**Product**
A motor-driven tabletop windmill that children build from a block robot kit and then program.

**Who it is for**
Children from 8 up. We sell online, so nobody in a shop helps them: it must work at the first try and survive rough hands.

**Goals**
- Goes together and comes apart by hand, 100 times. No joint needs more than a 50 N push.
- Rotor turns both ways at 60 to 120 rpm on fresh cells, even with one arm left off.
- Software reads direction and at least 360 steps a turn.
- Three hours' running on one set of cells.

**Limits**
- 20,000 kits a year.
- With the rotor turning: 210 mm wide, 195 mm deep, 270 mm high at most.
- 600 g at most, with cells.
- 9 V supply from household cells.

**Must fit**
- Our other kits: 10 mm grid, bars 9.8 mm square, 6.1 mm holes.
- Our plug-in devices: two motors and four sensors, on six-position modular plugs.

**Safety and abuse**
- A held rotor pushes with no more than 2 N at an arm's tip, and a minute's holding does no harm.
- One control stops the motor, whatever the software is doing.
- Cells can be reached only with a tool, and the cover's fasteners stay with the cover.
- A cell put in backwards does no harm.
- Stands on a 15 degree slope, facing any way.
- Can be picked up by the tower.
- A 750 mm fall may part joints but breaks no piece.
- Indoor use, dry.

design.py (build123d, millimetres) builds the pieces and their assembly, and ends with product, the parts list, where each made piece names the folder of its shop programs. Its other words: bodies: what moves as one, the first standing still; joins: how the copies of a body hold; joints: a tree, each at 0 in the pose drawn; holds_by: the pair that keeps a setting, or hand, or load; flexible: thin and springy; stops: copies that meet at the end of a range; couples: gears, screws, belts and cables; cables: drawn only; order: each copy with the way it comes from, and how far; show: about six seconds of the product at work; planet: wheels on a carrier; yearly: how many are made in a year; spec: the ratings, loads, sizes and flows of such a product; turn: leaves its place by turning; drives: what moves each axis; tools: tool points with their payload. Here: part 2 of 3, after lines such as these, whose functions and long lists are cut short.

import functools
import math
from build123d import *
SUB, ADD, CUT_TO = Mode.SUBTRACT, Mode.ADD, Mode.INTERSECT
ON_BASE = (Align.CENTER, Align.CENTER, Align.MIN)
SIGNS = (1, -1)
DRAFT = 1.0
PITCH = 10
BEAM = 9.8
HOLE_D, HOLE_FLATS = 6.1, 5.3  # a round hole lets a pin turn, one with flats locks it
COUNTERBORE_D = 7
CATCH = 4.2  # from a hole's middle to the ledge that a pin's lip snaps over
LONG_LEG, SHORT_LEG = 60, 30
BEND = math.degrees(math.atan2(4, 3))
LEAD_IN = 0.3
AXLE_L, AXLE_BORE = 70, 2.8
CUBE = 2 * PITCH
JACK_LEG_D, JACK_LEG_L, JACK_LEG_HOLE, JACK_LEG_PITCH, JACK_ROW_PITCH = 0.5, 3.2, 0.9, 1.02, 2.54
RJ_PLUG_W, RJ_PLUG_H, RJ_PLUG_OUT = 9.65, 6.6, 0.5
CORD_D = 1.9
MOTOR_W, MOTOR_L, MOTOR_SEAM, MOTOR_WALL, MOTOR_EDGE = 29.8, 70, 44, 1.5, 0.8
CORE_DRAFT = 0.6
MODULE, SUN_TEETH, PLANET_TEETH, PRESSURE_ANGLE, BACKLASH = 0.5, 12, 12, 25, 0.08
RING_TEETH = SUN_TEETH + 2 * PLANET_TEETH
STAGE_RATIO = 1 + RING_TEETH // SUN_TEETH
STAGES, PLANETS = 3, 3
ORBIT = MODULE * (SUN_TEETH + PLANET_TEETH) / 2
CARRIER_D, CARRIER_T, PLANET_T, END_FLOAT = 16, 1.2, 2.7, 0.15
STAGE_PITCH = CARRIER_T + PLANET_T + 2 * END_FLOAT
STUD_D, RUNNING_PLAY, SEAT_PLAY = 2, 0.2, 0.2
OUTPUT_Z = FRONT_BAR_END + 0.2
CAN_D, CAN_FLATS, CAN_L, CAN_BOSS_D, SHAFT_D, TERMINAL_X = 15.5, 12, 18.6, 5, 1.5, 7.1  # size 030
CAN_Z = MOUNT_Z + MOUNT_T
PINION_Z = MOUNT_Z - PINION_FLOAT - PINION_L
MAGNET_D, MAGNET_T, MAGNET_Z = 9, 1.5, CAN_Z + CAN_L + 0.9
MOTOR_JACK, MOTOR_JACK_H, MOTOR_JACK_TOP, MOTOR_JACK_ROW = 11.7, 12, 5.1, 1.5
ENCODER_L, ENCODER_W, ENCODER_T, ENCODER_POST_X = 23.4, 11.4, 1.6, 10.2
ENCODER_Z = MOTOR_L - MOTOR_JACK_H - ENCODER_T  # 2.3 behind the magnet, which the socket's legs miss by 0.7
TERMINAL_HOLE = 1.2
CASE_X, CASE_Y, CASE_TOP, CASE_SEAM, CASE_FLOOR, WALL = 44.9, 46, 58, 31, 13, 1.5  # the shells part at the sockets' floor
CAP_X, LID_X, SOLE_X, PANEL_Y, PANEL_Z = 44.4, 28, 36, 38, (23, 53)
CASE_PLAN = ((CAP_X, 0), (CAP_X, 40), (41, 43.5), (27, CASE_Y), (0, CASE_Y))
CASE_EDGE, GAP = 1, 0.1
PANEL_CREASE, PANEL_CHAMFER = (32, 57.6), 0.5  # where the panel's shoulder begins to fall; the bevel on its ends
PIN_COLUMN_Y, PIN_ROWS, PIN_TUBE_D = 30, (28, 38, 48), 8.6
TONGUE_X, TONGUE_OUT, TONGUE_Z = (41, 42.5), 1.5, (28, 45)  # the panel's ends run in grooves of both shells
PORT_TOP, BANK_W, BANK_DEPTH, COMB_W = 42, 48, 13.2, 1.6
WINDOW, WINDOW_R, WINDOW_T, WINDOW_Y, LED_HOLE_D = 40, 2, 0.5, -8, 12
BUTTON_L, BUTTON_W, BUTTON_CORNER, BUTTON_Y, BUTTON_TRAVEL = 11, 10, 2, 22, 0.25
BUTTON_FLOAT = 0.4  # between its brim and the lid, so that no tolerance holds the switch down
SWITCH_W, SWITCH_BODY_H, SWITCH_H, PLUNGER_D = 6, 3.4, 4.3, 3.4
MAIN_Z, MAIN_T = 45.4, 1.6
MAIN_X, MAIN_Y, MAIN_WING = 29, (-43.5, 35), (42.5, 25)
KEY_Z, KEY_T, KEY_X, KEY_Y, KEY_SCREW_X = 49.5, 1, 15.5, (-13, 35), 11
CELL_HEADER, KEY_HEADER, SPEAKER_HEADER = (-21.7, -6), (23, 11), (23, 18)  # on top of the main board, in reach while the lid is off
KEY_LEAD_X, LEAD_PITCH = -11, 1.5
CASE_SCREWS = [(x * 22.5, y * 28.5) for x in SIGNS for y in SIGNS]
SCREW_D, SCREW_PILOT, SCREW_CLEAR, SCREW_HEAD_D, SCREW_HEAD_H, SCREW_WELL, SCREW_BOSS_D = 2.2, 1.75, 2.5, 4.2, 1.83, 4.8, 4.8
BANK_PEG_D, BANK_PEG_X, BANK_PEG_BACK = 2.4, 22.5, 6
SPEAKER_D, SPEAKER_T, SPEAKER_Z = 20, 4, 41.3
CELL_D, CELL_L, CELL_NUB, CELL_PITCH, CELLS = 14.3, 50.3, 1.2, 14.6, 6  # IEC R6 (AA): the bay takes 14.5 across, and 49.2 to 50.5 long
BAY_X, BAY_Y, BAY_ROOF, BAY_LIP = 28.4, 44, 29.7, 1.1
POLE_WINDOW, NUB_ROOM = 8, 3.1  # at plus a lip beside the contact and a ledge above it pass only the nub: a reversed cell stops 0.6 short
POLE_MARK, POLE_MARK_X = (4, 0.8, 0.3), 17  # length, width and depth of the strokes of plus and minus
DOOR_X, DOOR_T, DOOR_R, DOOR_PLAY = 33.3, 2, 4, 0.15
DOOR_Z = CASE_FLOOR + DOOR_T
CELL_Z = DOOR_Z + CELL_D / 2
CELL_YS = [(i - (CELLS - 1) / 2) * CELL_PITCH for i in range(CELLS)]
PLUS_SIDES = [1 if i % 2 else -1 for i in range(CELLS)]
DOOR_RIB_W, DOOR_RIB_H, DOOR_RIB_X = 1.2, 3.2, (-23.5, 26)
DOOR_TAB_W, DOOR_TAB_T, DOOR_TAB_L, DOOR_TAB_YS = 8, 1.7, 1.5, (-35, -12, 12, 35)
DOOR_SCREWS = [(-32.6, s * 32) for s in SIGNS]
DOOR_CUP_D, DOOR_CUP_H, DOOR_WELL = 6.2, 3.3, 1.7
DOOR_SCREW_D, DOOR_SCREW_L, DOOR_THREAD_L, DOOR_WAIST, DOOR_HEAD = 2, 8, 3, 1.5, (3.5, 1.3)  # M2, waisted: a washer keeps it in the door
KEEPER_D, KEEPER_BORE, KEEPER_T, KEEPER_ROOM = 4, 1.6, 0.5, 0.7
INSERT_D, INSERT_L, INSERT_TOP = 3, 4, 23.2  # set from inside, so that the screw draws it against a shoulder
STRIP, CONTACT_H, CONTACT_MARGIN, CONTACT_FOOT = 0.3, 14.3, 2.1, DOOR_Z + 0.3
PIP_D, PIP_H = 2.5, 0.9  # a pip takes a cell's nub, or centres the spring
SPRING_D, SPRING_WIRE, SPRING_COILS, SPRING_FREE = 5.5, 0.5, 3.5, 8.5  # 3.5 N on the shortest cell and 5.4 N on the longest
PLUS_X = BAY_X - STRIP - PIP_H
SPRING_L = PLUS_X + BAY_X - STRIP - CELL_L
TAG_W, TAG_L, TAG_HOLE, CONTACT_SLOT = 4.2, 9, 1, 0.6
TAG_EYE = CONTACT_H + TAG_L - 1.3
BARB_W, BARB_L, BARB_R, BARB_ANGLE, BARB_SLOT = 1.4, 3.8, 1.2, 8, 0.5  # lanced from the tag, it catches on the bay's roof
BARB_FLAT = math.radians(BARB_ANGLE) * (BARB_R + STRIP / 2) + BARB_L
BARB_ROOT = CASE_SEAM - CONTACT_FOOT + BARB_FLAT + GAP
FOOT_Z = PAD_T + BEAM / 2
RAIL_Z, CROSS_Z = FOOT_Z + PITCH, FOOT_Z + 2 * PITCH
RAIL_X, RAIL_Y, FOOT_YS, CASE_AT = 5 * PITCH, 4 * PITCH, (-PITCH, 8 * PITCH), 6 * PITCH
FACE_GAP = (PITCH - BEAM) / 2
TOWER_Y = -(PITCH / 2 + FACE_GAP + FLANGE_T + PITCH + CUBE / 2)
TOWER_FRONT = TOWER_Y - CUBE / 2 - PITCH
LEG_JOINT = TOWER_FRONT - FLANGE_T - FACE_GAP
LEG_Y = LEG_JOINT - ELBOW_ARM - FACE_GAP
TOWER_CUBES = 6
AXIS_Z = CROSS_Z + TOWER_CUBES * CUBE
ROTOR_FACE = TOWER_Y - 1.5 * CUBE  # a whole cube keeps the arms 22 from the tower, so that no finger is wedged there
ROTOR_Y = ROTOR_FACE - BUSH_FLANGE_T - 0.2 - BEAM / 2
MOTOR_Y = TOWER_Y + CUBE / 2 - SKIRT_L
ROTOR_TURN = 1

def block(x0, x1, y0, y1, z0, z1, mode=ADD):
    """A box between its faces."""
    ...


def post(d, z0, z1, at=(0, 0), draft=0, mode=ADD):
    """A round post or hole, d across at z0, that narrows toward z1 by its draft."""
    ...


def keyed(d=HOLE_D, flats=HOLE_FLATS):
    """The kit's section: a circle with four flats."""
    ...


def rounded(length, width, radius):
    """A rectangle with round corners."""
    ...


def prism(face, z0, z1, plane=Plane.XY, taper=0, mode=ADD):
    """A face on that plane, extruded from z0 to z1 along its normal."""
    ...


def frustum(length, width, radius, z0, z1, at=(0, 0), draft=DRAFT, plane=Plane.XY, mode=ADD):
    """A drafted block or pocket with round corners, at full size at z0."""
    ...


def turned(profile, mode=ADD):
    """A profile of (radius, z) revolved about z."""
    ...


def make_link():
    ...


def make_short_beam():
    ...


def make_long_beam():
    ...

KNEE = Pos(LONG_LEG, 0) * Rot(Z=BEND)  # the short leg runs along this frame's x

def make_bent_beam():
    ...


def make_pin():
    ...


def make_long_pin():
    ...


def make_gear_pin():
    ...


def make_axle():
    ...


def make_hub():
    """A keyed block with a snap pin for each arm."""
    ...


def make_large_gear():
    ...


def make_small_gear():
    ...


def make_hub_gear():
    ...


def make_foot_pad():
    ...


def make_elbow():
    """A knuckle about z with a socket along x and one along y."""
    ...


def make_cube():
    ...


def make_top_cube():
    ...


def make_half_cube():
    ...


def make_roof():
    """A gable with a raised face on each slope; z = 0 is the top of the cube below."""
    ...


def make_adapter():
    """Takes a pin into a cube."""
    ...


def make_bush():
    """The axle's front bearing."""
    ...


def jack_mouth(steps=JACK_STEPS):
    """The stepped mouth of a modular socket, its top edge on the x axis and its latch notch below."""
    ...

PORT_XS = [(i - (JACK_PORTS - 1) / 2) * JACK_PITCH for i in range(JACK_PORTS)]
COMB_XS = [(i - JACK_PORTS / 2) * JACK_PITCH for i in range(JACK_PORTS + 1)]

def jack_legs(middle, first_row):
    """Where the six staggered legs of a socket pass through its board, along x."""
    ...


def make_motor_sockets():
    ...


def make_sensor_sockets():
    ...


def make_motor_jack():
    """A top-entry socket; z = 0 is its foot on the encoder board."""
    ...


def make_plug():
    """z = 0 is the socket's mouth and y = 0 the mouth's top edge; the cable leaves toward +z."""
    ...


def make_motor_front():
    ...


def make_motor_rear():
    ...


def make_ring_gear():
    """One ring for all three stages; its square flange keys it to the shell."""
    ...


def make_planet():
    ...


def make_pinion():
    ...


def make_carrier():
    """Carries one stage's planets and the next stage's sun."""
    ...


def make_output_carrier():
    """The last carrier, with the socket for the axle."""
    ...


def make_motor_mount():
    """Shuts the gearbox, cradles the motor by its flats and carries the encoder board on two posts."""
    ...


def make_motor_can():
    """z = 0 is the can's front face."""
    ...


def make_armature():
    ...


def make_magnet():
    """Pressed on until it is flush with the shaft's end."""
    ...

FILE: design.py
def make_encoder_board():
    with BuildPart() as part:
        prism(Face.make_rect(ENCODER_L, ENCODER_W), 0, ENCODER_T)
        for s in SIGNS:
            post(TERMINAL_HOLE, 0, ENCODER_T, (s * TERMINAL_X, 0), mode=SUB)
        for at in jack_legs(0, MOTOR_JACK_ROW):
            post(JACK_LEG_HOLE, 0, ENCODER_T, at, mode=SUB)
    return part.part


# ---------------------------------------------------------------- controller

def facets(lid):
    """The planes round one quarter of the lid or of the tub, each by three points."""
    lean = (1 if lid else -1) * 20
    inward = 20 * math.tan(math.radians(CORE_DRAFT))
    planes = []
    for a, b in zip(CASE_PLAN, CASE_PLAN[1:]):
        normal = Vector(b[1] - a[1], a[0] - b[0]).normalized()
        planes.append(((*a, CASE_SEAM), (*b, CASE_SEAM), Vector(*a, CASE_SEAM + lean) - normal * inward))
    if lid:
        return planes + [
            ((0, 0, CASE_TOP), (1, 0, CASE_TOP), (0, 1, CASE_TOP)),
            ((0, 36, CASE_TOP), (1, 36, CASE_TOP), (0, CASE_Y, CASE_TOP - 1)),
            ((LID_X - 1, 0, CASE_TOP), (LID_X - 1, 1, CASE_TOP), (CAP_X, 0, PANEL_Z[1] - 0.3)),  # shoulder
            ((24, 45.8, 53.5), (41, 43.3, 46), (43, 39.5, 52.3)),  # corner facet
            ((17, 45.7, 57), (25, 45.7, 53), (27, 40, 57.5))]
    return planes + [
        ((0, 0, CASE_FLOOR), (1, 0, CASE_FLOOR), (0, 1, CASE_FLOOR)),
        ((SOLE_X, 0, CASE_FLOOR), (SOLE_X, 1, CASE_FLOOR), (CAP_X, 0, PANEL_Z[0] - 0.5)),
        ((41, 43.5, 28), (32, 45, CASE_FLOOR), (42, 38, 20))]


@functools.cache
def case_skin(lid, inset=0):
    """The lid's or the tub's faceted body, or with inset the room inside it."""
    middle = Vector(0, 0, CASE_SEAM)
    with BuildPart() as part:
        block(-50, 50, -50, 50, CASE_SEAM + (-3 if lid else 3), CASE_TOP + 1 if lid else CASE_FLOOR - 1)
        for points in facets(lid):
            for x in SIGNS:
                for y in SIGNS:
                    a, b, c = (Vector(x * p.X, y * p.Y, p.Z) for p in map(Vector, points))
                    normal = (b - a).cross(c - a).normalized()
                    normal *= math.copysign(1, normal.dot(a - middle))
                    split(bisect_by=Plane(a - normal * (inset or CASE_EDGE), z_dir=normal), keep=Keep.BOTTOM)
        if not inset:  # grown back to size, which rounds every edge
            offset(amount=CASE_EDGE, kind=Kind.ARC)
        split(bisect_by=Plane.XY.offset(CASE_SEAM), keep=Keep.TOP if lid else Keep.BOTTOM)
    return part.part


@functools.cache
def panel_gap(lid):
    """The cutter that opens both flanks for the side panels."""
    with BuildPart() as cutter:
        for s in SIGNS:
            if lid:
                frustum(40, 2 * PANEL_Y + 0.6, 0, CASE_SEAM, CASE_TOP + 0.1, (s * (LID_X + 19.7), 0), CORE_DRAFT * 0.9)
            else:
                frustum(20, 2 * PANEL_Y + 0.3, 0, CASE_SEAM, PANEL_Z[0], (s * 50, 0), CORE_DRAFT)
    return cutter.part


def panel_stops(root, tip):
    """Ribs that close the grooves for the panels' tongues on the inside."""
    thick = 1.5
    for x in SIGNS:
        for y in SIGNS:
            frustum(thick, 8, 0, root, tip, (x * (TONGUE_X[0] - thick / 2), y * (PANEL_Y + 4.4)), CORE_DRAFT, mode=SUB)


@functools.cache
def lid_room():
    with BuildPart() as room:
        add(case_skin(True, WALL))
        panel_stops(PANEL_Z[1] + 2, CASE_SEAM + 3)
        for at in CASE_SCREWS:
            post(SCREW_BOSS_D + 0.3, CASE_TOP, MAIN_Z + MAIN_T, at, DRAFT, SUB)
        for s in SIGNS:
            post(SCREW_BOSS_D + 0.2, CASE_TOP, KEY_Z + KEY_T, (s * KEY_SCREW_X, BUTTON_Y), DRAFT, SUB)
        for at in CASE_SCREWS:
            post(SCREW_PILOT + GAP, MAIN_Z + MAIN_T, CASE_TOP - WALL, at, CORE_DRAFT)
        for s in SIGNS:
            post(SCREW_PILOT + GAP, KEY_Z + KEY_T, CASE_TOP - WALL + 0.2, (s * KEY_SCREW_X, BUTTON_Y), CORE_DRAFT)
    return room.part


@functools.cache
def port_notch():
    """The cutter for the comb of the front sockets."""
    with BuildPart() as cutter:
        width = COMB_XS[-1] - COMB_XS[0] + COMB_W
        frustum(width + 0.5, 8, 0, CASE_SEAM, PORT_TOP + 0.05, (0, -CASE_Y), CORE_DRAFT)
        for x in COMB_XS:
            frustum(COMB_W + 0.2, 7.7, 0, PORT_TOP, MAIN_Z + GAP, (x, -CASE_Y), CORE_DRAFT)
    return cutter.part


GRILLE = [(2.6 * i, SPEAKER_Z + 2.6 * j) for i in range(-2, 3) for j in range(-1, 2)]
GRILLE_HOLE = 1.3


def button_outline(more=0):
    face = Face.make_rect(BUTTON_L + 2 * more, BUTTON_W + 2 * more)
    return face.chamfer_2d(BUTTON_CORNER, BUTTON_CORNER, face.vertices())


def make_lid():
    with BuildPart() as part:
        add(case_skin(True))
        for cutter in (lid_room(), panel_gap(True), port_notch()):
            add(cutter, mode=SUB)
        prism(Pos(0, WINDOW_Y) * rounded(WINDOW + 2 * SEAT_PLAY, WINDOW + 2 * SEAT_PLAY, WINDOW_R + SEAT_PLAY), CASE_TOP - WINDOW_T, CASE_TOP, mode=SUB)
        post(LED_HOLE_D, CASE_TOP - WALL, CASE_TOP, (0, WINDOW_Y), mode=SUB)
        prism(Pos(0, BUTTON_Y) * button_outline(0.15), CASE_TOP - WALL, CASE_TOP, mode=SUB)
        with BuildSketch(Plane.XZ.offset(-CASE_Y)):  # sound holes in the back
            with Locations(*GRILLE):
                Circle(GRILLE_HOLE / 2)
        extrude(amount=2 * WALL, mode=SUB)
    return part.part


def contact_places():
    """(side of the bay, y, cells joined) for the five bridges and the two ends."""
    bridges = [(-PLUS_SIDES[i], (CELL_YS[i] + CELL_YS[i + 1]) / 2, 2) for i in range(CELLS - 1)]
    return bridges + [(-1, CELL_YS[0], 1), (-1, CELL_YS[-1], 1)]


def contact_width(count):
    return count * CELL_PITCH - 2 * CONTACT_MARGIN


SPEAKER_Y = CASE_Y - WALL - 0.4 - SPEAKER_T


@functools.cache
def tub_room():
    """The hollows on both sides of the battery bay."""
    with BuildPart() as room:
        add(case_skin(False, WALL))
        frustum(2 * (DOOR_X + DOOR_PLAY + WALL), 3 * BAY_Y, 0, CASE_FLOOR, DOOR_Z + WALL, mode=SUB)  # the ledge that the door lies on
        for y in DOOR_TAB_YS:
            block(BAY_X, DOOR_X + DOOR_TAB_L + 0.5, y - DOOR_TAB_W / 2 - DOOR_PLAY, y + DOOR_TAB_W / 2 + DOOR_PLAY, CASE_FLOOR + WALL, DOOR_Z + WALL)
        frustum(2 * (BAY_X + WALL) + 0.1, 3 * BAY_Y, 0, CASE_FLOOR, CASE_SEAM, draft=CORE_DRAFT, mode=SUB)
        panel_stops(CASE_FLOOR, CASE_SEAM)
        for at in DOOR_SCREWS:
            post(DOOR_CUP_D + 3.2, CASE_FLOOR, CASE_FLOOR + DOOR_CUP_H + 1.3, at, DRAFT, SUB)
            post(KEEPER_D + 3, CASE_FLOOR, INSERT_TOP, at, DRAFT, SUB)
            post(INSERT_D, INSERT_TOP - INSERT_L, INSERT_TOP, at)
        frustum(1.8, BANK_W, 0, CASE_FLOOR, CASE_SEAM, (-CASE_X + 6, 0), CORE_DRAFT, mode=SUB)
        for y in (-BANK_W / 4, BANK_W / 4):  # ribs under the side sockets
            frustum(20, 1.5, 0, CASE_FLOOR, CASE_SEAM, (BAY_X + 2.2, y * 1.7), CORE_DRAFT, mode=SUB)
    return room.part


@functools.cache
def door_outline(more=0):
    """With an ear for each screw, blended into the edge."""
    with BuildSketch() as outline:
        RectangleRounded(2 * (DOOR_X + more), 2 * (BAY_Y - GAP + more), DOOR_R + more)
        with Locations(*DOOR_SCREWS):
            Circle(DOOR_CUP_D / 2 + GAP + more)
        fillet(outline.vertices().filter_by(lambda v: abs(v.X + DOOR_X + more) < 0.01 and abs(v.Y) < BAY_Y - DOOR_R - 1), DOOR_R - more)
    return outline.sketch.face()


@functools.cache
def battery_bay():
    """The cutter for all that is open to the underside: bay, contact slots, the door's seat and the screws' wells."""
    slot, (stroke, line, depth) = CONTACT_SLOT, POLE_MARK
    with BuildPart() as bay:
        frustum(2 * (BAY_X - slot - BAY_LIP), 2 * BAY_Y + 0.1, 0, DOOR_Z, BAY_ROOF, draft=CORE_DRAFT)
        for side, y, count in contact_places():
            frustum(slot + 0.3, contact_width(count) + 0.24, 0, DOOR_Z, BAY_ROOF, (side * (BAY_X - slot / 2), y), CORE_DRAFT)
            block(side * (BAY_X - slot + 0.01), side * (BAY_X - 0.01), y - TAG_W / 2 - 0.2, y + TAG_W / 2 + 0.2, BAY_ROOF, CASE_SEAM)
            if count == 2:
                frustum(4, CELL_PITCH - POLE_WINDOW + 0.8, 0, DOOR_Z, BAY_ROOF, (side * (BAY_X - 2.2), y), CORE_DRAFT)
        for plus, y in zip(PLUS_SIDES, CELL_YS):
            for side, top in ((plus, CELL_Z + NUB_ROOM), (-plus, BAY_ROOF)):
                frustum(4, POLE_WINDOW, 0, DOOR_Z, top, (side * (BAY_X - 2.2), y), CORE_DRAFT)
                frustum(line, stroke, 0, BAY_ROOF, BAY_ROOF + depth, (side * POLE_MARK_X, y), 0)
            frustum(stroke, line, 0, BAY_ROOF, BAY_ROOF + depth, (plus * POLE_MARK_X, y), 0)
        with BuildPart(mode=SUB):  # two saddles for the cells
            for x in (-12, 12):
                frustum(1.3, 3 * BAY_Y, 0, BAY_ROOF, CELL_Z + 3, (x, 0))
            with Locations(*[(0, y, DOOR_Z + CELL_PITCH / 2 - GAP / 2) for y in CELL_YS]):
                Cylinder(CELL_PITCH / 2, 2 * BAY_X, rotation=(0, 90, 0), mode=SUB)
        prism(door_outline(DOOR_PLAY), CASE_FLOOR, DOOR_Z)
        for at in DOOR_SCREWS:
            post(DOOR_CUP_D + 2 * DOOR_PLAY, DOOR_Z, CASE_FLOOR + DOOR_CUP_H, at, DRAFT)
            post(KEEPER_D + 0.4, CASE_FLOOR, CASE_FLOOR + DOOR_CUP_H + KEEPER_ROOM, at)
            post(DOOR_SCREW_D + 0.3, CASE_FLOOR, INSERT_TOP - INSERT_L, at)
        for at in CASE_SCREWS:
            post(SCREW_WELL + 0.3, BAY_ROOF, MAIN_Z - WALL, at, CORE_DRAFT)
            post(SCREW_CLEAR, MAIN_Z - WALL, MAIN_Z, at)
    return bay.part


def make_tub():
    with BuildPart() as part:
        add(case_skin(False))
        add(panel_gap(False), mode=SUB)
        add(tub_room(), mode=SUB)
        for at in CASE_SCREWS:
            post(SCREW_WELL + 2.7, CASE_SEAM, MAIN_Z, at, CORE_DRAFT)
        frustum(1.42, BANK_W - 0.38, 0, CASE_SEAM, PORT_TOP + 1, (-CASE_X + 6, 0), CORE_DRAFT)  # blanks the ports of the left panel
        frustum(SPEAKER_D - 4, 1.5, 0, CASE_SEAM, SPEAKER_Z + 3, (0, SPEAKER_Y - 0.75 + 0.03), CORE_DRAFT)
        for s in SIGNS:
            frustum(1.5, SPEAKER_T - 0.5, 0, CASE_SEAM, SPEAKER_Z + 1, (s * (SPEAKER_D / 2 + 0.75), SPEAKER_Y + SPEAKER_T / 2), CORE_DRAFT)
            frustum(12, 1.2, 0, CASE_SEAM, CASE_SEAM + 1.5, (s * 19.5, CASE_Y - WALL - GAP - 0.6))  # lips that locate the lid
            frustum(2.4, 1.2, 0, CASE_SEAM, CASE_SEAM + 1.5, (s * 25.6, -CASE_Y + WALL + GAP + 0.6))
        add(battery_bay(), mode=SUB)
    return part.part


def make_door():
    """Four tabs hold one edge and two screws the other; ribs between the cells stop short of both edges."""
    (start, end), edge = DOOR_RIB_X, BAY_Y - 2 * GAP - DOOR_RIB_W / 2
    with BuildPart() as part:
        prism(door_outline(), CASE_FLOOR, DOOR_Z)
        chamfer(part.faces().sort_by(Axis.Z)[0].edges(), LEAD_IN)
        for y in [-edge, *(y + CELL_PITCH / 2 for y in CELL_YS[:-1]), edge]:
            frustum(end - start, DOOR_RIB_W, 0, DOOR_Z, DOOR_Z + DOOR_RIB_H, ((start + end) / 2, y))
        for at in DOOR_SCREWS:
            post(DOOR_CUP_D, DOOR_Z, CASE_FLOOR + DOOR_CUP_H, at, DRAFT)
            post(DOOR_HEAD[0] + 0.4, CASE_FLOOR, CASE_FLOOR + DOOR_WELL, at, mode=SUB)
            post(DOOR_SCREW_D + 0.2, CASE_FLOOR, CASE_FLOOR + DOOR_CUP_H, at, mode=SUB)
        for y in DOOR_TAB_YS:
            block(DOOR_X - DOOR_TAB_L, DOOR_X + DOOR_TAB_L, y - DOOR_TAB_W / 2, y + DOOR_TAB_W / 2, CASE_FLOOR + WALL, CASE_FLOOR + WALL + DOOR_TAB_T)
    return part.part


SHOULDER_SLOPE = (CASE_TOP - PANEL_Z[1]) / (CASE_X - LID_X)


def panel_section(inset=0):
    """The panel's outside in the xz plane, or with inset the room under its shoulder and behind its face."""
    top = lambda x: (x, CASE_TOP - (x - LID_X) * SHOULDER_SLOPE - inset * math.hypot(1, SHOULDER_SLOPE))
    shoulder = [top(CASE_X - inset), *([] if inset else [PANEL_CREASE]), top(LID_X + GAP)]
    return Face(Wire.make_polygon([(LID_X + GAP, PANEL_Z[0]), (CASE_X - inset, PANEL_Z[0]), *shoulder]))


def panel_pin_holes():
    """The cutter for two columns of three keyed holes, each as deep as a beam."""
    mouth, ledge = CASE_X - BEAM / 2 + CATCH, CASE_X - BEAM / 2 - CATCH
    with BuildPart() as cutter:
        for y in (-PIN_COLUMN_Y, PIN_COLUMN_Y):
            for z in PIN_ROWS:
                at = Plane.YZ.shift_origin((0, y, z))
                loft([at.offset(x) * keyed(HOLE_D + more, HOLE_FLATS + more) for x, more in ((ledge, 0), (mouth, 0.16))])
                prism(Face(Wire.make_circle(COUNTERBORE_D / 2)), mouth, CASE_X, at)
    return cutter.part


def make_side_panel():
    """The right one; the left is the same piece turned round."""
    with BuildPart() as part:
        prism(panel_section(), -PANEL_Y, PANEL_Y, Plane.XZ)
        fillet(part.edges().filter_by(Axis.Y).group_by(Axis.X)[-1].sort_by(Axis.Z)[-1], CASE_EDGE)
        ends = frustum(2 * PANEL_Y, 200, 0, LID_X, CASE_X + 1, draft=CORE_DRAFT, plane=Plane.YZ, mode=Mode.PRIVATE)
        add(ends, mode=CUT_TO)
        chamfer(part.edges().filter_by(lambda e: abs(e.center().Y) > PANEL_Y - 1 and e.center().X > LID_X + 1 and e.center().Z > PANEL_Z[0] + 1), PANEL_CHAMFER)
        prism(panel_section(WALL), -PANEL_Y, PANEL_Y, Plane.XZ, mode=SUB)
        for s in SIGNS:
            block(TONGUE_X[0], CASE_X - WALL, s * (PANEL_Y - 1.8), s * PANEL_Y, *TONGUE_Z)
        add(ends, mode=CUT_TO)
        under_lid = CASE_TOP - WALL - 0.36
        prism(Face(Wire.make_polygon([(LID_X - 2, under_lid), (LID_X - 2, under_lid - 1.1), (LID_X + 6, under_lid - 1.4), (LID_X + 3, under_lid)])), -20, 20, Plane.XZ)
        for s in SIGNS:
            block(*TONGUE_X, s * (PANEL_Y - 0.3), s * (PANEL_Y + TONGUE_OUT), *TONGUE_Z)
            for z in PIN_ROWS:
                add(Plane.YZ * post(PIN_TUBE_D, CASE_X - WALL, CASE_X - BEAM / 2 - CATCH, (s * PIN_COLUMN_Y, z), DRAFT, Mode.PRIVATE))
        add(panel_pin_holes(), mode=SUB)
        for y in PORT_XS:
            prism(Pos(y, PORT_TOP) * jack_mouth(), CASE_X - WALL, CASE_X, Plane.YZ, mode=SUB)
        for y in COMB_XS:
            block(CASE_X - 0.3, CASE_X, y - 0.5, y + 0.5, PORT_TOP, MAIN_Z, SUB)
    return part.part


def make_window():
    with BuildPart() as part:
        prism(rounded(WINDOW, WINDOW, WINDOW_R), 0, WINDOW_T)
    return part.part


def make_button():
    """It lies on the switch's plunger, flush with the lid; z = 0 is the top of the brim that keeps it under the lid."""
    top, plunger = WALL + BUTTON_FLOAT, KEY_Z + KEY_T + SWITCH_H - CASE_TOP + WALL + BUTTON_FLOAT
    with BuildPart() as part:
        prism(button_outline(), 0, top)
        chamfer(part.faces().sort_by(Axis.Z)[-1].edges(), LEAD_IN)
        prism(button_outline(1.2), 0, -1.2)
        prism(button_outline(-1.3), -1.2, top - WALL, mode=SUB)
        post(PLUNGER_D - 0.6, top - WALL, plunger, draft=DRAFT)
    return part.part


def make_switch():
    with BuildPart() as part:
        Box(SWITCH_W, SWITCH_W, SWITCH_BODY_H, align=ON_BASE)
        post(PLUNGER_D + GAP, 1 - BUTTON_TRAVEL, SWITCH_BODY_H, mode=SUB)
    return part.part


def make_plunger():
    with BuildPart() as part:
        post(PLUNGER_D, 1, SWITCH_H)
    return part.part


def make_speaker():
    with BuildPart() as part:
        post(SPEAKER_D, SPEAKER_T - 2, SPEAKER_T)
        post(SPEAKER_D - 7, 0, SPEAKER_T - 2)
        post(SPEAKER_D - 2, SPEAKER_T - 0.5, SPEAKER_T, mode=SUB)
    return part.part


# The main board lies parts down, so its x runs against the controller's
MAIN_OUTLINE = [(MAIN_X, MAIN_Y[0]), (MAIN_X, MAIN_Y[1]), (-MAIN_X, MAIN_Y[1]), (-MAIN_X, MAIN_WING[1]), (-MAIN_WING[0], MAIN_WING[1]), (-MAIN_WING[0], -MAIN_WING[1]), (-MAIN_X, -MAIN_WING[1]), (-MAIN_X, MAIN_Y[0])]
SIDE_BANK_X = CASE_X - WALL - GAP
BANK_PEGS = [(s * BANK_PEG_X, -CASE_Y + BANK_PEG_BACK) for s in SIGNS] + [(-SIDE_BANK_X + BANK_PEG_BACK, s * BANK_PEG_X) for s in SIGNS]
BOARD_CORNER = 1


def make_main_board():
    with BuildPart() as part:
        with BuildSketch() as outline:
            Polygon(*MAIN_OUTLINE, align=None)
            fillet(outline.vertices(), BOARD_CORNER)
            with Locations(*CASE_SCREWS):
                Circle(SCREW_CLEAR / 2, mode=SUB)
            with Locations(*BANK_PEGS):
                Circle(BANK_PEG_D / 2, mode=SUB)
        extrude(amount=MAIN_T)
    return part.part


def make_button_board():
    with BuildPart() as part:
        with BuildSketch():
            with Locations((0, sum(KEY_Y) / 2)):
                RectangleRounded(2 * KEY_X, KEY_Y[1] - KEY_Y[0], BOARD_CORNER)
            with Locations(*[(s * KEY_SCREW_X, BUTTON_Y) for s in SIGNS]):
                Circle(SCREW_CLEAR / 2, mode=SUB)
        extrude(amount=KEY_T)
    return part.part


def contact_outline(count):
    """The flat plate, x up the bay, with the tag that passes through the roof."""
    half, top = contact_width(count) / 2, CONTACT_H + TAG_L
    side = [(0, -half), (CONTACT_H, -half), (CONTACT_H, -TAG_W / 2), (top, -TAG_W / 2)]
    return side + [(x, -y) for x, y in reversed(side)]


def pip_ys(count):
    return [(i - (count - 1) / 2) * CELL_PITCH for i in range(count)]


def barb():
    """A tongue that starts at x = 0, centred on z = 0, and turns up."""
    root = Plane.YZ * Face.make_rect(BARB_W, STRIP)
    hinge = Axis((0, 0, STRIP / 2 + BARB_R), (0, -1, 0))
    with BuildPart() as tongue:
        revolve(root, hinge, BARB_ANGLE)
        extrude(root.rotate(hinge, BARB_ANGLE), BARB_L)
    return tongue.part


def contact(count):
    """A plate with a pip for each cell, rising toward +z, and a barb behind. An end contact has an eye for its lead."""
    with BuildPart() as part:
        with BuildSketch() as flat:
            Polygon(*contact_outline(count), align=None)
            fillet(flat.vertices(), STRIP)
            with Locations((BARB_ROOT - (BARB_FLAT + BARB_SLOT) / 2, 0)):
                Rectangle(BARB_FLAT + BARB_SLOT, BARB_W + 2 * BARB_SLOT, mode=SUB)
            if count == 1:
                with Locations((TAG_EYE, 0)):
                    Circle(TAG_HOLE / 2, mode=SUB)
        extrude(amount=STRIP)
        for y in pip_ys(count):
            for z, mode in ((STRIP, ADD), (0, SUB)):
                post(PIP_D + 2 * PIP_H, z, z + PIP_H, (CELL_Z - CONTACT_FOOT, y), 45, mode)
        add(Pos(BARB_ROOT, 0, STRIP / 2) * Rot(Y=180) * barb())
    return part.part


def make_bridge_contact():
    return contact(2)


def make_end_contact():
    return contact(1)


def make_cell_spring():
    with BuildPart() as part:
        post(SPRING_D, 0, SPRING_L)
        post(SPRING_D - 2 * SPRING_WIRE, 0, SPRING_L, mode=SUB)
    return part.part


def make_cell():
    with BuildPart() as part:
        post(CELL_D, 0, CELL_L - CELL_NUB)
        chamfer(part.edges().filter_by(GeomType.CIRCLE), 0.4)
        post(5.1, CELL_L - CELL_NUB, CELL_L)
    return part.part


def tapping_screw(length):
    """A pan-head tapping screw."""
    with BuildPart() as part:
        turned([(0, SCREW_HEAD_H), (1.4, SCREW_HEAD_H), (SCREW_HEAD_D / 2, 1.06), (SCREW_HEAD_D / 2, 0), (SCREW_D / 2, 0), (SCREW_D / 2, 1.76 - length), (0.2, -length), (0, -length)])
        for turn in (0, 90):
            with Locations((0, 0, SCREW_HEAD_H)):
                Box(2, 0.5, 1.8, rotation=(0, 0, turn), mode=SUB)
    return part.part


def make_case_screw():
    return tapping_screw(9.5)


def make_short_screw():
    return tapping_screw(6.5)


def make_door_screw():
    (head, high), r, waist = DOOR_HEAD, DOOR_SCREW_D / 2, DOOR_WAIST / 2
    thread, tip = DOOR_THREAD_L - DOOR_SCREW_L, -DOOR_SCREW_L
    with BuildPart() as part:
        turned([(0, high), (head / 2 - 0.5, high), (head / 2, high - 0.5), (head / 2, 0), (waist, 0), (waist, thread), (r, thread), (r, tip + 0.2), (r - 0.2, tip), (0, tip)])
        for turn in (0, 90):
            with Locations((0, 0, high)):
                Box(2, 0.5, 1.6, rotation=(0, 0, turn), mode=SUB)
    return part.part


def make_keeper():
    with BuildPart() as part:
        post(KEEPER_D, 0, KEEPER_T)
        post(KEEPER_BORE, 0, KEEPER_T, mode=SUB)
    return part.part


def make_insert():
    with BuildPart() as part:
        post(INSERT_D, 0, -INSERT_L)
        post(DOOR_SCREW_D, 0, -INSERT_L, mode=SUB)
    return part.part


# ---------------------------------------------------------------- places

def frame(origin, z_dir, x_dir):
    return Plane(origin, x_dir=x_dir, z_dir=z_dir).location


X, Y, Z = Vector(1, 0, 0), Vector(0, 1, 0), Vector(0, 0, 1)
RAIL_FEET = [(s * RAIL_X, y) for s in SIGNS for y in FOOT_YS]
FEET = RAIL_FEET + [(0, LEG_Y)]
BRACKETS = [(s * RAIL_X, CASE_AT + t * PIN_COLUMN_Y) for s in SIGNS for t in (-1, 1)]
BRACKET_PINS = [(math.copysign(RAIL_X - PITCH / 2, x), y, PIN_ROWS[1]) for x, y in BRACKETS]
CASE = Pos(0, CASE_AT, 0)
MOTOR = frame((0, MOTOR_Y, AXIS_Z), Y, X)
ROTOR = frame((0, ROTOR_Y, AXIS_Z), -Y, X) * Rot(Z=ROTOR_TURN)  # its z points forward
ARMS = [ROTOR * Rot(Z=90 * k) for k in range(4)]  # right, top, left, bottom
ORNAMENTS = [arm * KNEE * Rot(Z=0 if k % 2 else -BEND) for k, arm in enumerate(ARMS)]
TIPS = [arm * KNEE * Pos(SHORT_LEG, 0, PITCH / 2) for arm in ARMS]
LINKS = [(x, y) for y in SIGNS for x in SIGNS]
CARRIER_TURNS = [-ROTOR_TURN * STAGE_RATIO ** k for k in range(STAGES + 1)]  # from the output back to the motor
CARRIERS = [MOTOR * Pos(0, 0, OUTPUT_Z + k * STAGE_PITCH) * Rot(Z=turn) for k, turn in enumerate(CARRIER_TURNS[:STAGES])]
PLANET_SEATS = [carrier * Rot(Z=360 / PLANETS * j) * Pos(ORBIT, 0) for carrier in CARRIERS for j in range(PLANETS)]
PLANET_SPIN = -RING_TEETH / PLANET_TEETH  # against its carrier
PLANET_PLACES = [seat * Pos(0, 0, CARRIER_T + END_FLOAT) * Rot(Z=180 / PLANET_TEETH + PLANET_SPIN * CARRIER_TURNS[i // PLANETS]) for i, seat in enumerate(PLANET_SEATS)]
CONTACTS = [CASE * frame((side * BAY_X, y, CONTACT_FOOT), -side * X, Z) for side, y, _ in contact_places()]
CELL_FEET = [CASE * frame((plus * (PLUS_X - CELL_L), y, CELL_Z), plus * X, Z) for plus, y in zip(PLUS_SIDES, CELL_YS)]  # z runs from minus to plus
MAIN_BOARD = CASE * Pos(0, 0, MAIN_Z + MAIN_T) * Rot(Y=180)
SWITCH_AT = CASE * Pos(0, BUTTON_Y, KEY_Z + KEY_T)
CASE_PLUG = CASE * frame((PORT_XS[-1], -CASE_Y + 0.3, PORT_TOP), -Y, X)
MOTOR_JACK_AT = MOTOR * Pos(0, 0, ENCODER_Z + ENCODER_T) * Rot(Z=180)
MOTOR_PLUG = MOTOR * Pos(0, 0, MOTOR_L) * Rot(Z=180) * Pos(0, MOTOR_JACK_TOP)

if __name__ == "__main__":
    short_beam, long_beam, pin, block_cube, half_cube = make_short_beam(), make_long_beam(), make_pin(), make_cube(), make_half_cube()
    adapter, plug, short_screw, carrier, cell, panel = make_adapter(), make_plug(), make_short_screw(), make_carrier(), make_cell(), make_side_panel()
    foot_pad, bent_beam, link, long_pin, gear_pin = make_foot_pad(), make_bent_beam(), make_link(), make_long_pin(), make_gear_pin()
    large_gear, small_gear, planet = make_large_gear(), make_small_gear(), make_planet()
    bridge, end_contact, case_screw, spring = make_bridge_contact(), make_end_contact(), make_case_screw(), make_cell_spring()
    door_screw, keeper, insert = make_door_screw(), make_keeper(), make_insert()
    ornament = Pos(0, 0, PITCH) * Rot(X=90)
    assembly = Compound(children=[
        *[Pos(x, y) * foot_pad for x, y in FEET],  # Foot pad
        *[Pos(x, y, FOOT_Z) * short_beam for x, y in FEET],  # Foot
        *[Pos(x, y, FOOT_Z + PITCH / 2) * Rot(Z=90) * pin for x, y in FEET],  # Pin
        *[Pos(s * RAIL_X, RAIL_Y, RAIL_Z) * Rot(Z=90) * long_beam for s in SIGNS],  # Long beam
        Pos(0, 0, CROSS_Z) * long_beam,  # Long beam-3
        *[Pos(s * RAIL_X, 0, RAIL_Z + PITCH / 2) * pin for s in SIGNS],  # Pin
        *[Pos(x, y, PIN_ROWS[1]) * Rot(Y=90) * short_beam for x, y in BRACKETS],  # Bracket
        *[Pos(x, y, RAIL_Z + PITCH / 2) * pin for x, y in BRACKETS],  # Pin
        *[frame(at, X, Y) * pin for at in BRACKET_PINS],  # Pin
        *[frame((s * CUBE, -PITCH / 2, CROSS_Z), Y, Z) * pin for s in SIGNS],  # Pin

        frame((0, LEG_JOINT, CROSS_Z), Y, Z) * pin,  # Pin-18
        frame((0, LEG_Y, CROSS_Z), X, -Z) * make_elbow(),  # Elbow-1
        *[Pos(0, TOWER_Y, CROSS_Z + k * CUBE) * block_cube for k in range(TOWER_CUBES)],  # Cube
        *[frame((s * CUBE, TOWER_Y, CROSS_Z), s * X, s * Y) * block_cube for s in SIGNS],  # Cube
        frame((0, ROTOR_FACE + CUBE / 2, AXIS_Z), -Y, X) * block_cube,  # Cube-9
        Pos(0, TOWER_Y, AXIS_Z) * make_top_cube(),  # Top cube-1
        Pos(0, TOWER_Y, AXIS_Z + CUBE / 2) * make_roof(),  # Roof-1
        *[frame((s * CUBE, TOWER_Y + CUBE / 2 + PITCH / 2, CROSS_Z), Y, Z) * half_cube for s in SIGNS],  # Half cube
        frame((0, TOWER_FRONT + PITCH / 2, CROSS_Z), -Y, X) * half_cube,  # Half cube-3
        *[frame((s * CUBE, TOWER_Y + CUBE / 2 + PITCH, CROSS_Z), Y, Z) * adapter for s in SIGNS],  # Adapter
        frame((0, TOWER_FRONT, CROSS_Z), -Y, X) * adapter,  # Adapter-3
        frame((0, ROTOR_FACE, AXIS_Z), -Y, X) * make_bush(),  # Bush-1

        ROTOR * Pos(0, 0, 1.5 * PITCH - AXLE_L / 2) * make_axle(),  # Axle-1
        ROTOR * make_hub(),  # Hub-1
        ROTOR * Pos(0, 0, PITCH) * make_hub_gear(),  # Hub gear-1
        *[arm * bent_beam for arm in ARMS],  # Bent beam
        *[ROTOR * frame((x * PITCH, y * 1.5 * PITCH, 0), X, Y) * link for x, y in LINKS],  # Link
        *[ROTOR * frame((-PITCH / 2, s * 2 * PITCH, 0), X, Z) * long_pin for s in SIGNS],  # Long pin
        *[at * Pos(0, 0, PITCH / 2) * Rot(Z=90) * pin for at in ORNAMENTS],  # Pin
        ORNAMENTS[0] * ornament * short_beam,  # Blue beam-1
        ORNAMENTS[1] * ornament * short_beam,  # Red beam-1
        ORNAMENTS[2] * ornament * short_beam,  # Yellow beam-1
        ORNAMENTS[3] * ornament * short_beam,  # Green beam-1
        *[tip * gear_pin for tip in TIPS],  # Gear pin
        *[tip * Pos(0, 0, FACE_GAP) * small_gear for tip in TIPS[0::2]],  # Small gear
        *[tip * Pos(0, 0, FACE_GAP) * large_gear for tip in TIPS[1::2]],  # Large gear

        MOTOR * make_motor_front(),  # Motor front shell-1
        MOTOR * make_motor_rear(),  # Motor rear shell-1
        MOTOR * make_ring_gear(),  # Ring gear-1
        MOTOR * make_motor_mount(),  # Motor mount-1
        CARRIERS[0] * make_output_carrier(),  # Output carrier-1
        *[at * carrier for at in CARRIERS[1:]],  # Carrier
        *[at * planet for at in PLANET_PLACES],  # Planet
        MOTOR * Pos(0, 0, PINION_Z) * Rot(Z=CARRIER_TURNS[-1]) * make_pinion(),  # Pinion-1
        MOTOR * Pos(0, 0, CAN_Z) * make_motor_can(),  # Motor stator-1
        MOTOR * Pos(0, 0, CAN_Z) * make_armature(),  # Motor armature-1
        MOTOR * Pos(0, 0, MAGNET_Z) * make_magnet(),  # Encoder magnet-1
        MOTOR * Pos(0, 0, ENCODER_Z + ENCODER_T) * Rot(Y=180) * make_encoder_board(),  # Encoder board-1
        MOTOR_JACK_AT * make_motor_jack(),  # Motor jack-1
        *[at * plug for at in (CASE_PLUG, MOTOR_PLUG)],  # Plug

        CASE * make_tub(),  # Bottom shell-1
        CASE * make_lid(),  # Top shell-1
        *[CASE * Rot(Z=turn) * panel for turn in (0, 180)],  # Side panel
        CASE * Pos(0, WINDOW_Y, CASE_TOP - WINDOW_T) * make_window(),  # Window-1
        CASE * Pos(0, BUTTON_Y, CASE_TOP - WALL - BUTTON_FLOAT) * make_button(),  # Button-1
        CASE * Pos(0, 0, KEY_Z) * make_button_board(),  # Button board-1
        SWITCH_AT * make_switch(),  # Switch-1
        SWITCH_AT * make_plunger(),  # Switch plunger-1
        *[CASE * Pos(s * KEY_SCREW_X, BUTTON_Y, KEY_Z) * Rot(X=180) * short_screw for s in SIGNS],  # Short screw
        MAIN_BOARD * make_main_board(),  # Main board-1
        CASE * Pos(0, -CASE_Y) * make_motor_sockets(),  # Motor sockets-1
        CASE * Pos(SIDE_BANK_X, 0) * Rot(Z=90) * make_sensor_sockets(),  # Sensor sockets-1
        CASE * frame((0, SPEAKER_Y, SPEAKER_Z), Y, X) * make_speaker(),  # Speaker-1
        *[CASE * Pos(x, y, MAIN_Z - WALL) * Rot(X=180) * case_screw for x, y in CASE_SCREWS],  # Case screw
        *[at * bridge for at in CONTACTS[:CELLS - 1]],  # Bridge contact
        *[at * end_contact for at in CONTACTS[CELLS - 1:]],  # End contact
        *[at * Pos(0, 0, -SPRING_L) * spring for at in CELL_FEET],  # Cell spring
        *[at * cell for at in CELL_FEET],  # Cell
        CASE * make_door(),  # Battery door-1
        *[CASE * Pos(*at, INSERT_TOP) * insert for at in DOOR_SCREWS],  # Insert
        *[CASE * Pos(*at, CASE_FLOOR + DOOR_CUP_H) * keeper for at in DOOR_SCREWS],  # Retaining washer
        *[CASE * Pos(*at, CASE_FLOOR + DOOR_WELL) * Rot(X=180) * door_screw for at in DOOR_SCREWS],  # Door screw
    ])


# ---------------------------------------------------------------- product

def copies(name, *numbers):
    return [f"{name}-{n}" for n in numbers]


def made(folder, material, finish):
    return {"folder": folder, "material": material, "finish": finish}


def put(names, way, travel=15):
    return {"put": [names] if isinstance(names, str) else names, "from": list(way), "travel": travel}


def along(place, direction):
    """A direction of that place, in the product's frame."""
    return (place * Pos(direction)).position - place.position


def spot(place, *point):
    return list((place * Pos(*point)).position)


ABS, POM = "ABS", "acetal (POM)"
WHITE, GREY, PALE, BLACK = "#f2f2f2 plastic", "#b9b9b9 plastic", "#cdcdcd plastic", "#1a1a1a plastic"
RED, BLUE, YELLOW, GREEN = "#d8232a plastic", "#2433b4 plastic", "#e3cf2a plastic", "#128a22 plastic"
DC_MOTOR = "DC motor size 030, 9 V, 6000 rpm, 3 mN m and 0.25 A at stall, knurled shaft at both ends"
TACT_SWITCH = "tact switch 6 x 6 x 4.3, 3.5 N, 50 mA"
ORNAMENT_NAMES = ["Blue beam-1", "Red beam-1", "Yellow beam-1", "Green beam-1"]
ORNAMENT_BODIES = ["blue beam", "red beam", "yellow beam", "green beam"]
TIP_GEARS = ["Small gear-1", "Large gear-1", "Small gear-2", "Large gear-2"]
CARRIER_BODIES = ["rotor", "second carrier", "first carrier", "armature"]
SUN_NAMES = ["Carrier-1", "Carrier-2", "Pinion-1"]
ALL_PLANETS = range(1, STAGES * PLANETS + 1)
CONTACT_NAMES = copies("Bridge contact", 1, 2, 3, 4, 5) + copies("End contact", 1, 2)
SPRUNG_CONTACTS = dict(zip(CONTACT_NAMES[:CELLS - 1] + CONTACT_NAMES[-1:], copies("Cell spring", *range(1, CELLS + 1))))
FOUR = (1, 2, 3, 4)


def stage_planets(stage):
    return copies("Planet", *range(stage * PLANETS + 1, (stage + 1) * PLANETS + 1))


def flat_cable(x):
    """One pair of the motor cable, x to the side of its middle."""
    low, high = spot(CASE_PLUG, x, -3.5, RJ_PLUG_OUT), spot(MOTOR_PLUG, -x, -3.5, RJ_PLUG_OUT)
    rise = [((18, 7.5, 45), (0.1, 0, 1)), ((18, 9, 59), (0, 0.5, 1)), ((13, 29, 79), (-0.2, 0.9, 1)), ((8.5, 41, 98), (-0.2, 0.7, 1)), ((3.5, 58, 116), (-0.3, 0.8, 1)), ((1, 63, 128), (-0.1, 0, 1)), ((0, 61.5, 141), (0, -0.3, 1))]
    through = [["frame", low, [0, -1, 0]], *(["frame", [px + x, py, pz], list(way)] for (px, py, pz), way in rise), ["frame", high, [0, -1, 0]]]
    return {"d": CORD_D, "finish": "#3c3c3c plastic", "through": through}


def lead(d, finish, *points):
    """A wire inside the controller, through (point, direction) in its frame."""
    return {"d": d, "finish": finish, "through": [["frame", spot(CASE, *at), list(way)] for at, way in points]}


def cell_lead(s, finish):
    """From an end contact's eye, up past the main board's edge, to its pole of the header."""
    eye, loop, height = CONTACT_FOOT + TAG_EYE, -BAY_X - 5.2, MAIN_Z + MAIN_T + 2.4
    mouth, pole = CELL_HEADER[0] - 6.3, CELL_HEADER[1] + s
    return lead(1.1, finish, ((-BAY_X, s * CELL_YS[-1], eye), -X), ((loop, s * (CELL_YS[-1] - 5.2), eye), -s * Y), ((loop, pole + s * 5.6, height), -s * Y), ((mouth, pole, height), X))


def key_lead(k):
    """130 long, it lies round the button board, so that the lid can be laid beside the tub."""
    (x, y), level, top = KEY_HEADER, KEY_Z + KEY_T + 1.5, CASE_TOP - WALL - 1.5
    left, rear, front, right = KEY_LEAD_X - 6.5 - k, KEY_Y[1] + 3 + k, KEY_Y[0] - 7 - k, x + k * LEAD_PITCH
    return lead(0.7, WHITE, ((KEY_LEAD_X + k, KEY_Y[1] - 1.2, level), Y), ((KEY_LEAD_X - 3.25, rear, level), -X), ((left, KEY_Y[1] - 1.2, level), -Y),
                ((left, KEY_Y[0] + 3, level), -Y), ((KEY_LEAD_X + 3.5, front, level), X), ((x - 10, front, level), X), ((right, KEY_Y[0] + 3, level), Y),
                ((right, y - 3.5, top), Y), ((right, y, top - 3.5), -Z))


def speaker_lead(s, finish):
    """40 long: it is held aside while the main board goes in."""
    (x, y), top = SPEAKER_HEADER, CASE_TOP - WALL - 1.5
    return lead(0.6, finish, ((SPEAKER_D / 2 - 1.1, SPEAKER_Y + SPEAKER_T - 2, SPEAKER_Z + 1.6 + s * 0.8), -Y), ((16, MAIN_Y[1] + 3 + s * 0.4, MAIN_Z + 1.5 + s * 0.4), X + Z),
                ((x + 4 + s * 0.4, CASE_SCREWS[0][1] + 2, top - 2), -Y), ((x + s * LEAD_PITCH / 2, y + 3.2, top), -Y), ((x + s * LEAD_PITCH / 2, y, top - 3.5), -Z))


product = {
    "name": "Windmill of a block robot kit",
    "yearly": 20000,
    "pieces": {
        "Foot pad": made("foot_pad", ABS, RED), "Foot": made("short_beam", ABS, PALE), "Bracket": made("short_beam", ABS, BLACK),
        "Blue beam": made("short_beam", ABS, BLUE), "Red beam": made("short_beam", ABS, RED),
        "Yellow beam": made("short_beam", ABS, YELLOW), "Green beam": made("short_beam", ABS, GREEN),
        "Long beam": made("long_beam", ABS, WHITE), "Bent beam": made("bent_beam", ABS, PALE), "Link": made("link", ABS, PALE),
        "Pin": made("pin", POM, BLACK), "Long pin": made("long_pin", POM, BLUE), "Gear pin": made("gear_pin", POM, RED),
        "Elbow": made("elbow", ABS, BLACK), "Cube": made("cube", ABS, WHITE), "Top cube": made("top_cube", ABS, WHITE),
        "Half cube": made("half_cube", ABS, WHITE), "Roof": made("roof", ABS, WHITE),
        "Adapter": made("adapter", ABS, WHITE), "Bush": made("bush", POM, WHITE),
        "Axle": made("axle", "PA6-GF30", GREY), "Hub": made("hub", POM, BLACK), "Hub gear": made("hub_gear", POM, BLACK),
        "Small gear": made("small_gear", POM, YELLOW), "Large gear": made("large_gear", POM, YELLOW),
        "Motor front shell": made("motor_front", ABS, GREY), "Motor rear shell": made("motor_rear", ABS, WHITE),
        "Motor mount": made("motor_mount", ABS, BLACK), "Ring gear": made("ring_gear", POM, WHITE),
        "Output carrier": made("output_carrier", POM, RED), "Carrier": made("carrier", POM, WHITE),
        "Pinion": made("pinion", POM, WHITE), "Planet": made("planet", "PA6", "#e8e0c4 plastic"),
        "Encoder board": made("encoder_board", "FR4", "green"),
        "Bottom shell": made("tub", ABS, WHITE), "Top shell": made("lid", ABS, WHITE), "Side panel": made("side_panel", ABS, PALE),
        "Battery door": made("door", ABS, WHITE), "Button": made("button", ABS, GREY), "Window": made("window", "PC", "#101414 plastic"),
        "Main board": made("main_board", "FR4", "green"), "Button board": made("button_board", "FR4", "green"),
        "Bridge contact": made("bridge_contact", "brass C260", "nickel"), "End contact": made("end_contact", "brass C260", "nickel"),
        "Cell spring": made("cell_spring", "spring steel", "nickel"),
        "Door screw": {"bought": "captive pan head screw M2 x 8, waisted, cross recess", "material": "steel", "finish": "zinc steel", "grams": 0.2,
                       "threads": [{"male": True, "d": DOOR_SCREW_D, "pitch": 0.4, "from": [0, 0, DOOR_THREAD_L - DOOR_SCREW_L], "to": [0, 0, -DOOR_SCREW_L]}]},
        "Retaining washer": {"bought": "nylon retaining washer for M2, 1.6 x 4 x 0.5", "material": "PA6", "finish": WHITE, "grams": 0.01, "flexible": True},
        "Insert": {"bought": "INSERT M2x4"},
        "Case screw": {"bought": "TAPPING 2.2x9.5"}, "Short screw": {"bought": "TAPPING 2.2x6.5"}, "Cell": {"bought": "CELL AA", "grams": 23},
        "Motor stator": {"bought": DC_MOTOR, "material": "steel", "finish": "zinc steel", "grams": 7.5},
        "Motor armature": {"bought": DC_MOTOR, "material": "steel", "finish": "copper", "grams": 3.5},
        "Encoder magnet": {"bought": "rubber-bonded ferrite encoder disc 9 x 1.5, 6 poles", "material": "ferrite", "finish": BLACK, "grams": 0.4},
        "Motor jack": {"bought": "modular jack RJ12 6P6C, top entry, 1.5 A", "material": "PA6", "finish": GREY, "grams": 1.2},
        "Motor sockets": {"bought": "modular jack RJ12 6P6C, four ports of which two have contacts, 1.5 A", "material": "PA6", "finish": "#9a9a9a plastic", "grams": 6},
        "Sensor sockets": {"bought": "modular jack RJ12 6P6C, four ports, 1.5 A", "material": "PA6", "finish": GREY, "grams": 7},
        "Plug": {"bought": "modular plug RJ12 6P6C, crimped on the cable", "material": "PC", "finish": "#2a2a2a plastic", "grams": 1.2},
        "Speaker": {"bought": "speaker 20 mm, 32 ohm 0.5 W", "material": "steel", "finish": BLACK, "grams": 2.5},
        "Switch": {"bought": TACT_SWITCH, "material": "PA6", "finish": BLACK, "grams": 0.2},
        "Switch plunger": {"bought": TACT_SWITCH, "material": "PA6", "finish": BLACK, "grams": 0.05},
    },
    "bodies": {
        "frame": [],
        "rotor": ["Axle-1", "Hub-1", "Hub gear-1", "Output carrier-1", *copies("Bent beam", *FOUR), *copies("Link", *FOUR),
                  *copies("Long pin", 1, 2), *copies("Gear pin", *FOUR), *TIP_GEARS],
        **{body: [name, f"Pin-{19 + k}"] for k, (body, name) in enumerate(zip(ORNAMENT_BODIES, ORNAMENT_NAMES))},
        "second carrier": ["Carrier-1"],
        "first carrier": ["Carrier-2"],
        "armature": ["Motor armature-1", "Pinion-1", "Encoder magnet-1"],
        **{f"planet {n}": [f"Planet-{n}"] for n in ALL_PLANETS},
        "button": ["Button-1", "Switch plunger-1"],
    },
    "joins": [
        *([f"Foot pad-{n}", f"Foot-{n}", "press"] for n in range(1, 6)),
        *([f"Pin-{n}", f"Foot-{n}", "snap"] for n in range(1, 6)),
        *([f"Pin-{n}", f"Long beam-{(n + 1) // 2}", "snap"] for n in FOUR),
        *([f"Pin-{5 + n}", f"Long beam-{m}", "snap"] for n in (1, 2) for m in (n, 3)),
        *([f"Pin-{7 + n}", other, "snap"] for n in FOUR for other in (f"Bracket-{n}", f"Long beam-{(n + 1) // 2}")),
        *([f"Pin-{11 + n}", other, "snap"] for n in FOUR for other in (f"Bracket-{n}", f"Side panel-{(n + 1) // 2}")),
        *([f"Pin-{15 + n}", other, "snap"] for n in (1, 2) for other in ("Long beam-3", f"Adapter-{n}")),
        ["Pin-5", "Elbow-1", "snap"], ["Pin-18", "Elbow-1", "snap"], ["Pin-18", "Adapter-3", "snap"],
        *([f"Adapter-{n}", f"Half cube-{n}", "press"] for n in (1, 2, 3)), ["Bush-1", "Cube-9", "press"],
        *([f"Cube-{n + 1}", f"Cube-{n}", "snap"] for n in range(1, TOWER_CUBES)),
        ["Cube-7", "Cube-1", "snap"], ["Cube-8", "Cube-1", "snap"], ["Half cube-1", "Cube-7", "snap"], ["Half cube-2", "Cube-8", "snap"], ["Half cube-3", "Cube-1", "snap"],
        *([other, "Top cube-1", "snap"] for other in ("Cube-6", "Roof-1", "Cube-9", "Motor front shell-1")),
        *([other, "Axle-1", "press"] for other in ("Output carrier-1", "Hub-1", "Hub gear-1")),
        *([f"Bent beam-{n}", other, "snap"] for n in FOUR for other in ("Hub-1", f"Gear pin-{n}")),
        ["Long pin-1", "Bent beam-2", "press"], ["Long pin-2", "Bent beam-4", "press"],
        *([f"Link-{n}", f"Long pin-{(n + 1) // 2}", "snap"] for n in FOUR),
        *([name, f"Pin-{19 + k}", "snap"] for k, name in enumerate(ORNAMENT_NAMES)),
        *([name, f"Gear pin-{1 + k}", "press"] for k, name in enumerate(TIP_GEARS)),
        ["Pinion-1", "Motor armature-1", "press"], ["Encoder magnet-1", "Motor armature-1", "press"],
        ["Encoder board-1", "Motor stator-1", "solder"], ["Motor jack-1", "Encoder board-1", "solder"], ["Motor rear shell-1", "Motor front shell-1", "snap"],
        ["Plug-1", "Motor sockets-1", "snap"], ["Plug-2", "Motor jack-1", "snap"],
        ["Motor sockets-1", "Main board-1", "solder"], ["Sensor sockets-1", "Main board-1", "solder"], ["Switch-1", "Button board-1", "solder"],
        ["Window-1", "Top shell-1", "glue"], ["Speaker-1", "Bottom shell-1", "glue"],
        *([name, "Bottom shell-1", "snap"] for name in CONTACT_NAMES),
        *([spring, contact, "solder"] for contact, spring in SPRUNG_CONTACTS.items()),
        *([name, "Bottom shell-1", "press"] for name in copies("Insert", 1, 2)),
    ],
    "joints": [
        *({"name": body, "type": "hinge", "on": "frame", "moves": body, "at": spot(MOTOR, 0, 0, z), "axis": [0, 1, 0]}
          for body, z in zip(CARRIER_BODIES, (5, OUTPUT_Z + CARRIER_T / 2, OUTPUT_Z + STAGE_PITCH + CARRIER_T / 2, CAN_Z))),
        *({"name": f"planet {n}", "type": "hinge", "on": CARRIER_BODIES[(n - 1) // PLANETS], "moves": f"planet {n}", "at": spot(PLANET_PLACES[n - 1], 0, 0, PLANET_T / 2), "axis": [0, 1, 0]} for n in ALL_PLANETS),
        *({"name": body, "type": "hinge", "on": "rotor", "moves": body, "at": spot(ORNAMENTS[k], 0, 0, 0), "axis": [0, 1, 0], "holds_by": [f"Pin-{19 + k}", f"Bent beam-{k + 1}"]}
          for k, body in enumerate(ORNAMENT_BODIES)),
        # the plunger rises no further than 0
        {"name": "button", "type": "slide", "on": "frame", "moves": "button", "at": spot(SWITCH_AT, 0, 0, SWITCH_H), "axis": [0, 0, 1], "range": [-BUTTON_TRAVEL, BUTTON_FLOAT], "holds_by": ["Switch-1", "Switch plunger-1"]},
    ],
    "stops": [{"joint": "button", "at": BUTTON_FLOAT, "between": ["Button-1", "Top shell-1"]}, {"joint": "button", "at": -BUTTON_TRAVEL, "between": ["Switch plunger-1", "Switch-1"]}],
    "couples": [
        *({"follows": CARRIER_BODIES[k + 1], "drive": CARRIER_BODIES[k], "ratio": STAGE_RATIO, "between": [SUN_NAMES[k], f"Planet-{k * PLANETS + 1}"], "planet": True} for k in range(STAGES)),
        *({"follows": f"planet {n}", "drive": CARRIER_BODIES[(n - 1) // PLANETS], "ratio": PLANET_SPIN, "between": [f"Planet-{n}", "Ring gear-1"], "planet": True} for n in ALL_PLANETS),
    ],
    # 8.5 V reach the motor and its fuse: 2.6 mN m at stall x 64 x 0.65 = 0.1 N m; 5650 rpm / 64 = 88 rpm
    "drives": [{"joint": "rotor", "by": ["Motor stator-1", "Motor armature-1"], "rated": 0.04, "peak": 0.1, "speed": 530, "brake": False}],
    "tools": [{"on": "Large gear-1", "at": spot(TIPS[1], 0, 0, PITCH / 2), "payload_kg": 0}],
    # Supply: six AA cells in series, 9 V, by the end contacts and their two leads to J1 of the main board; then a polarity diode,
    #   a 1.1 A resettable fuse and the latch Q1.
    # VM, 8.6 V 1.1 A, from Q1: the TB6612 bridge (1.2 A a channel) and the 5 V regulator.
    # 5 V 0.4 A, from an AMS1117: the audio amplifier and the 3.3 V regulator. 3.3 V 0.25 A: processor, radio, encoder, lamp, sensor ports.
    # Motor, 0.22 A at stall: bridge A, by wires 1 and 2 of the flat cable (AWG 26) and the encoder board, whose 0.1 A resettable fuse
    #   opens when the rotor is held. It has no brake: the bridge shorts it.
    # Encoder, two Hall latches: 3.3 V and ground by wires 4 and 3, its two channels by wires 5 and 6 to a timer of the processor.
    # Key and lamp: three wires to J4. The key is the stop button: a press clears the flip-flop U7, which holds both bridges off without
    #   the processor. The processor then lets go of Q1, which cuts all rails when the key is released. Speaker: two wires from J5.
    "cables": [
        *(flat_cable(k * CORD_D) for k in (-1, 0, 1)),
        cell_lead(-1, RED), cell_lead(1, BLACK), *(key_lead(k) for k in (-1, 0, 1)), speaker_lead(-1, RED), speaker_lead(1, BLACK),
    ],
    "order": [
        {"group": "geared motor", "steps": [
            {"put": ["Motor front shell-1"]},
            put("Output carrier-1", Y, 50), put("Ring gear-1", Y, 40), put(stage_planets(0), Y, 40),
            put("Carrier-1", Y, 40), put(stage_planets(1), Y, 40), put("Carrier-2", Y, 40), put(stage_planets(2), Y, 40),
            {"group": "drive", "steps": [
                {"put": ["Motor stator-1", "Motor armature-1"]}, put("Motor mount-1", -Y, 35), put("Pinion-1", -Y, 8), put("Encoder magnet-1", Y, 8),
                {"group": "encoder", "steps": [{"put": ["Encoder board-1"]}, put("Motor jack-1", Y, 5)]}, put("@encoder", Y, 8)]},
            put("@drive", Y, 25), put("Motor rear shell-1", Y, 40)]},
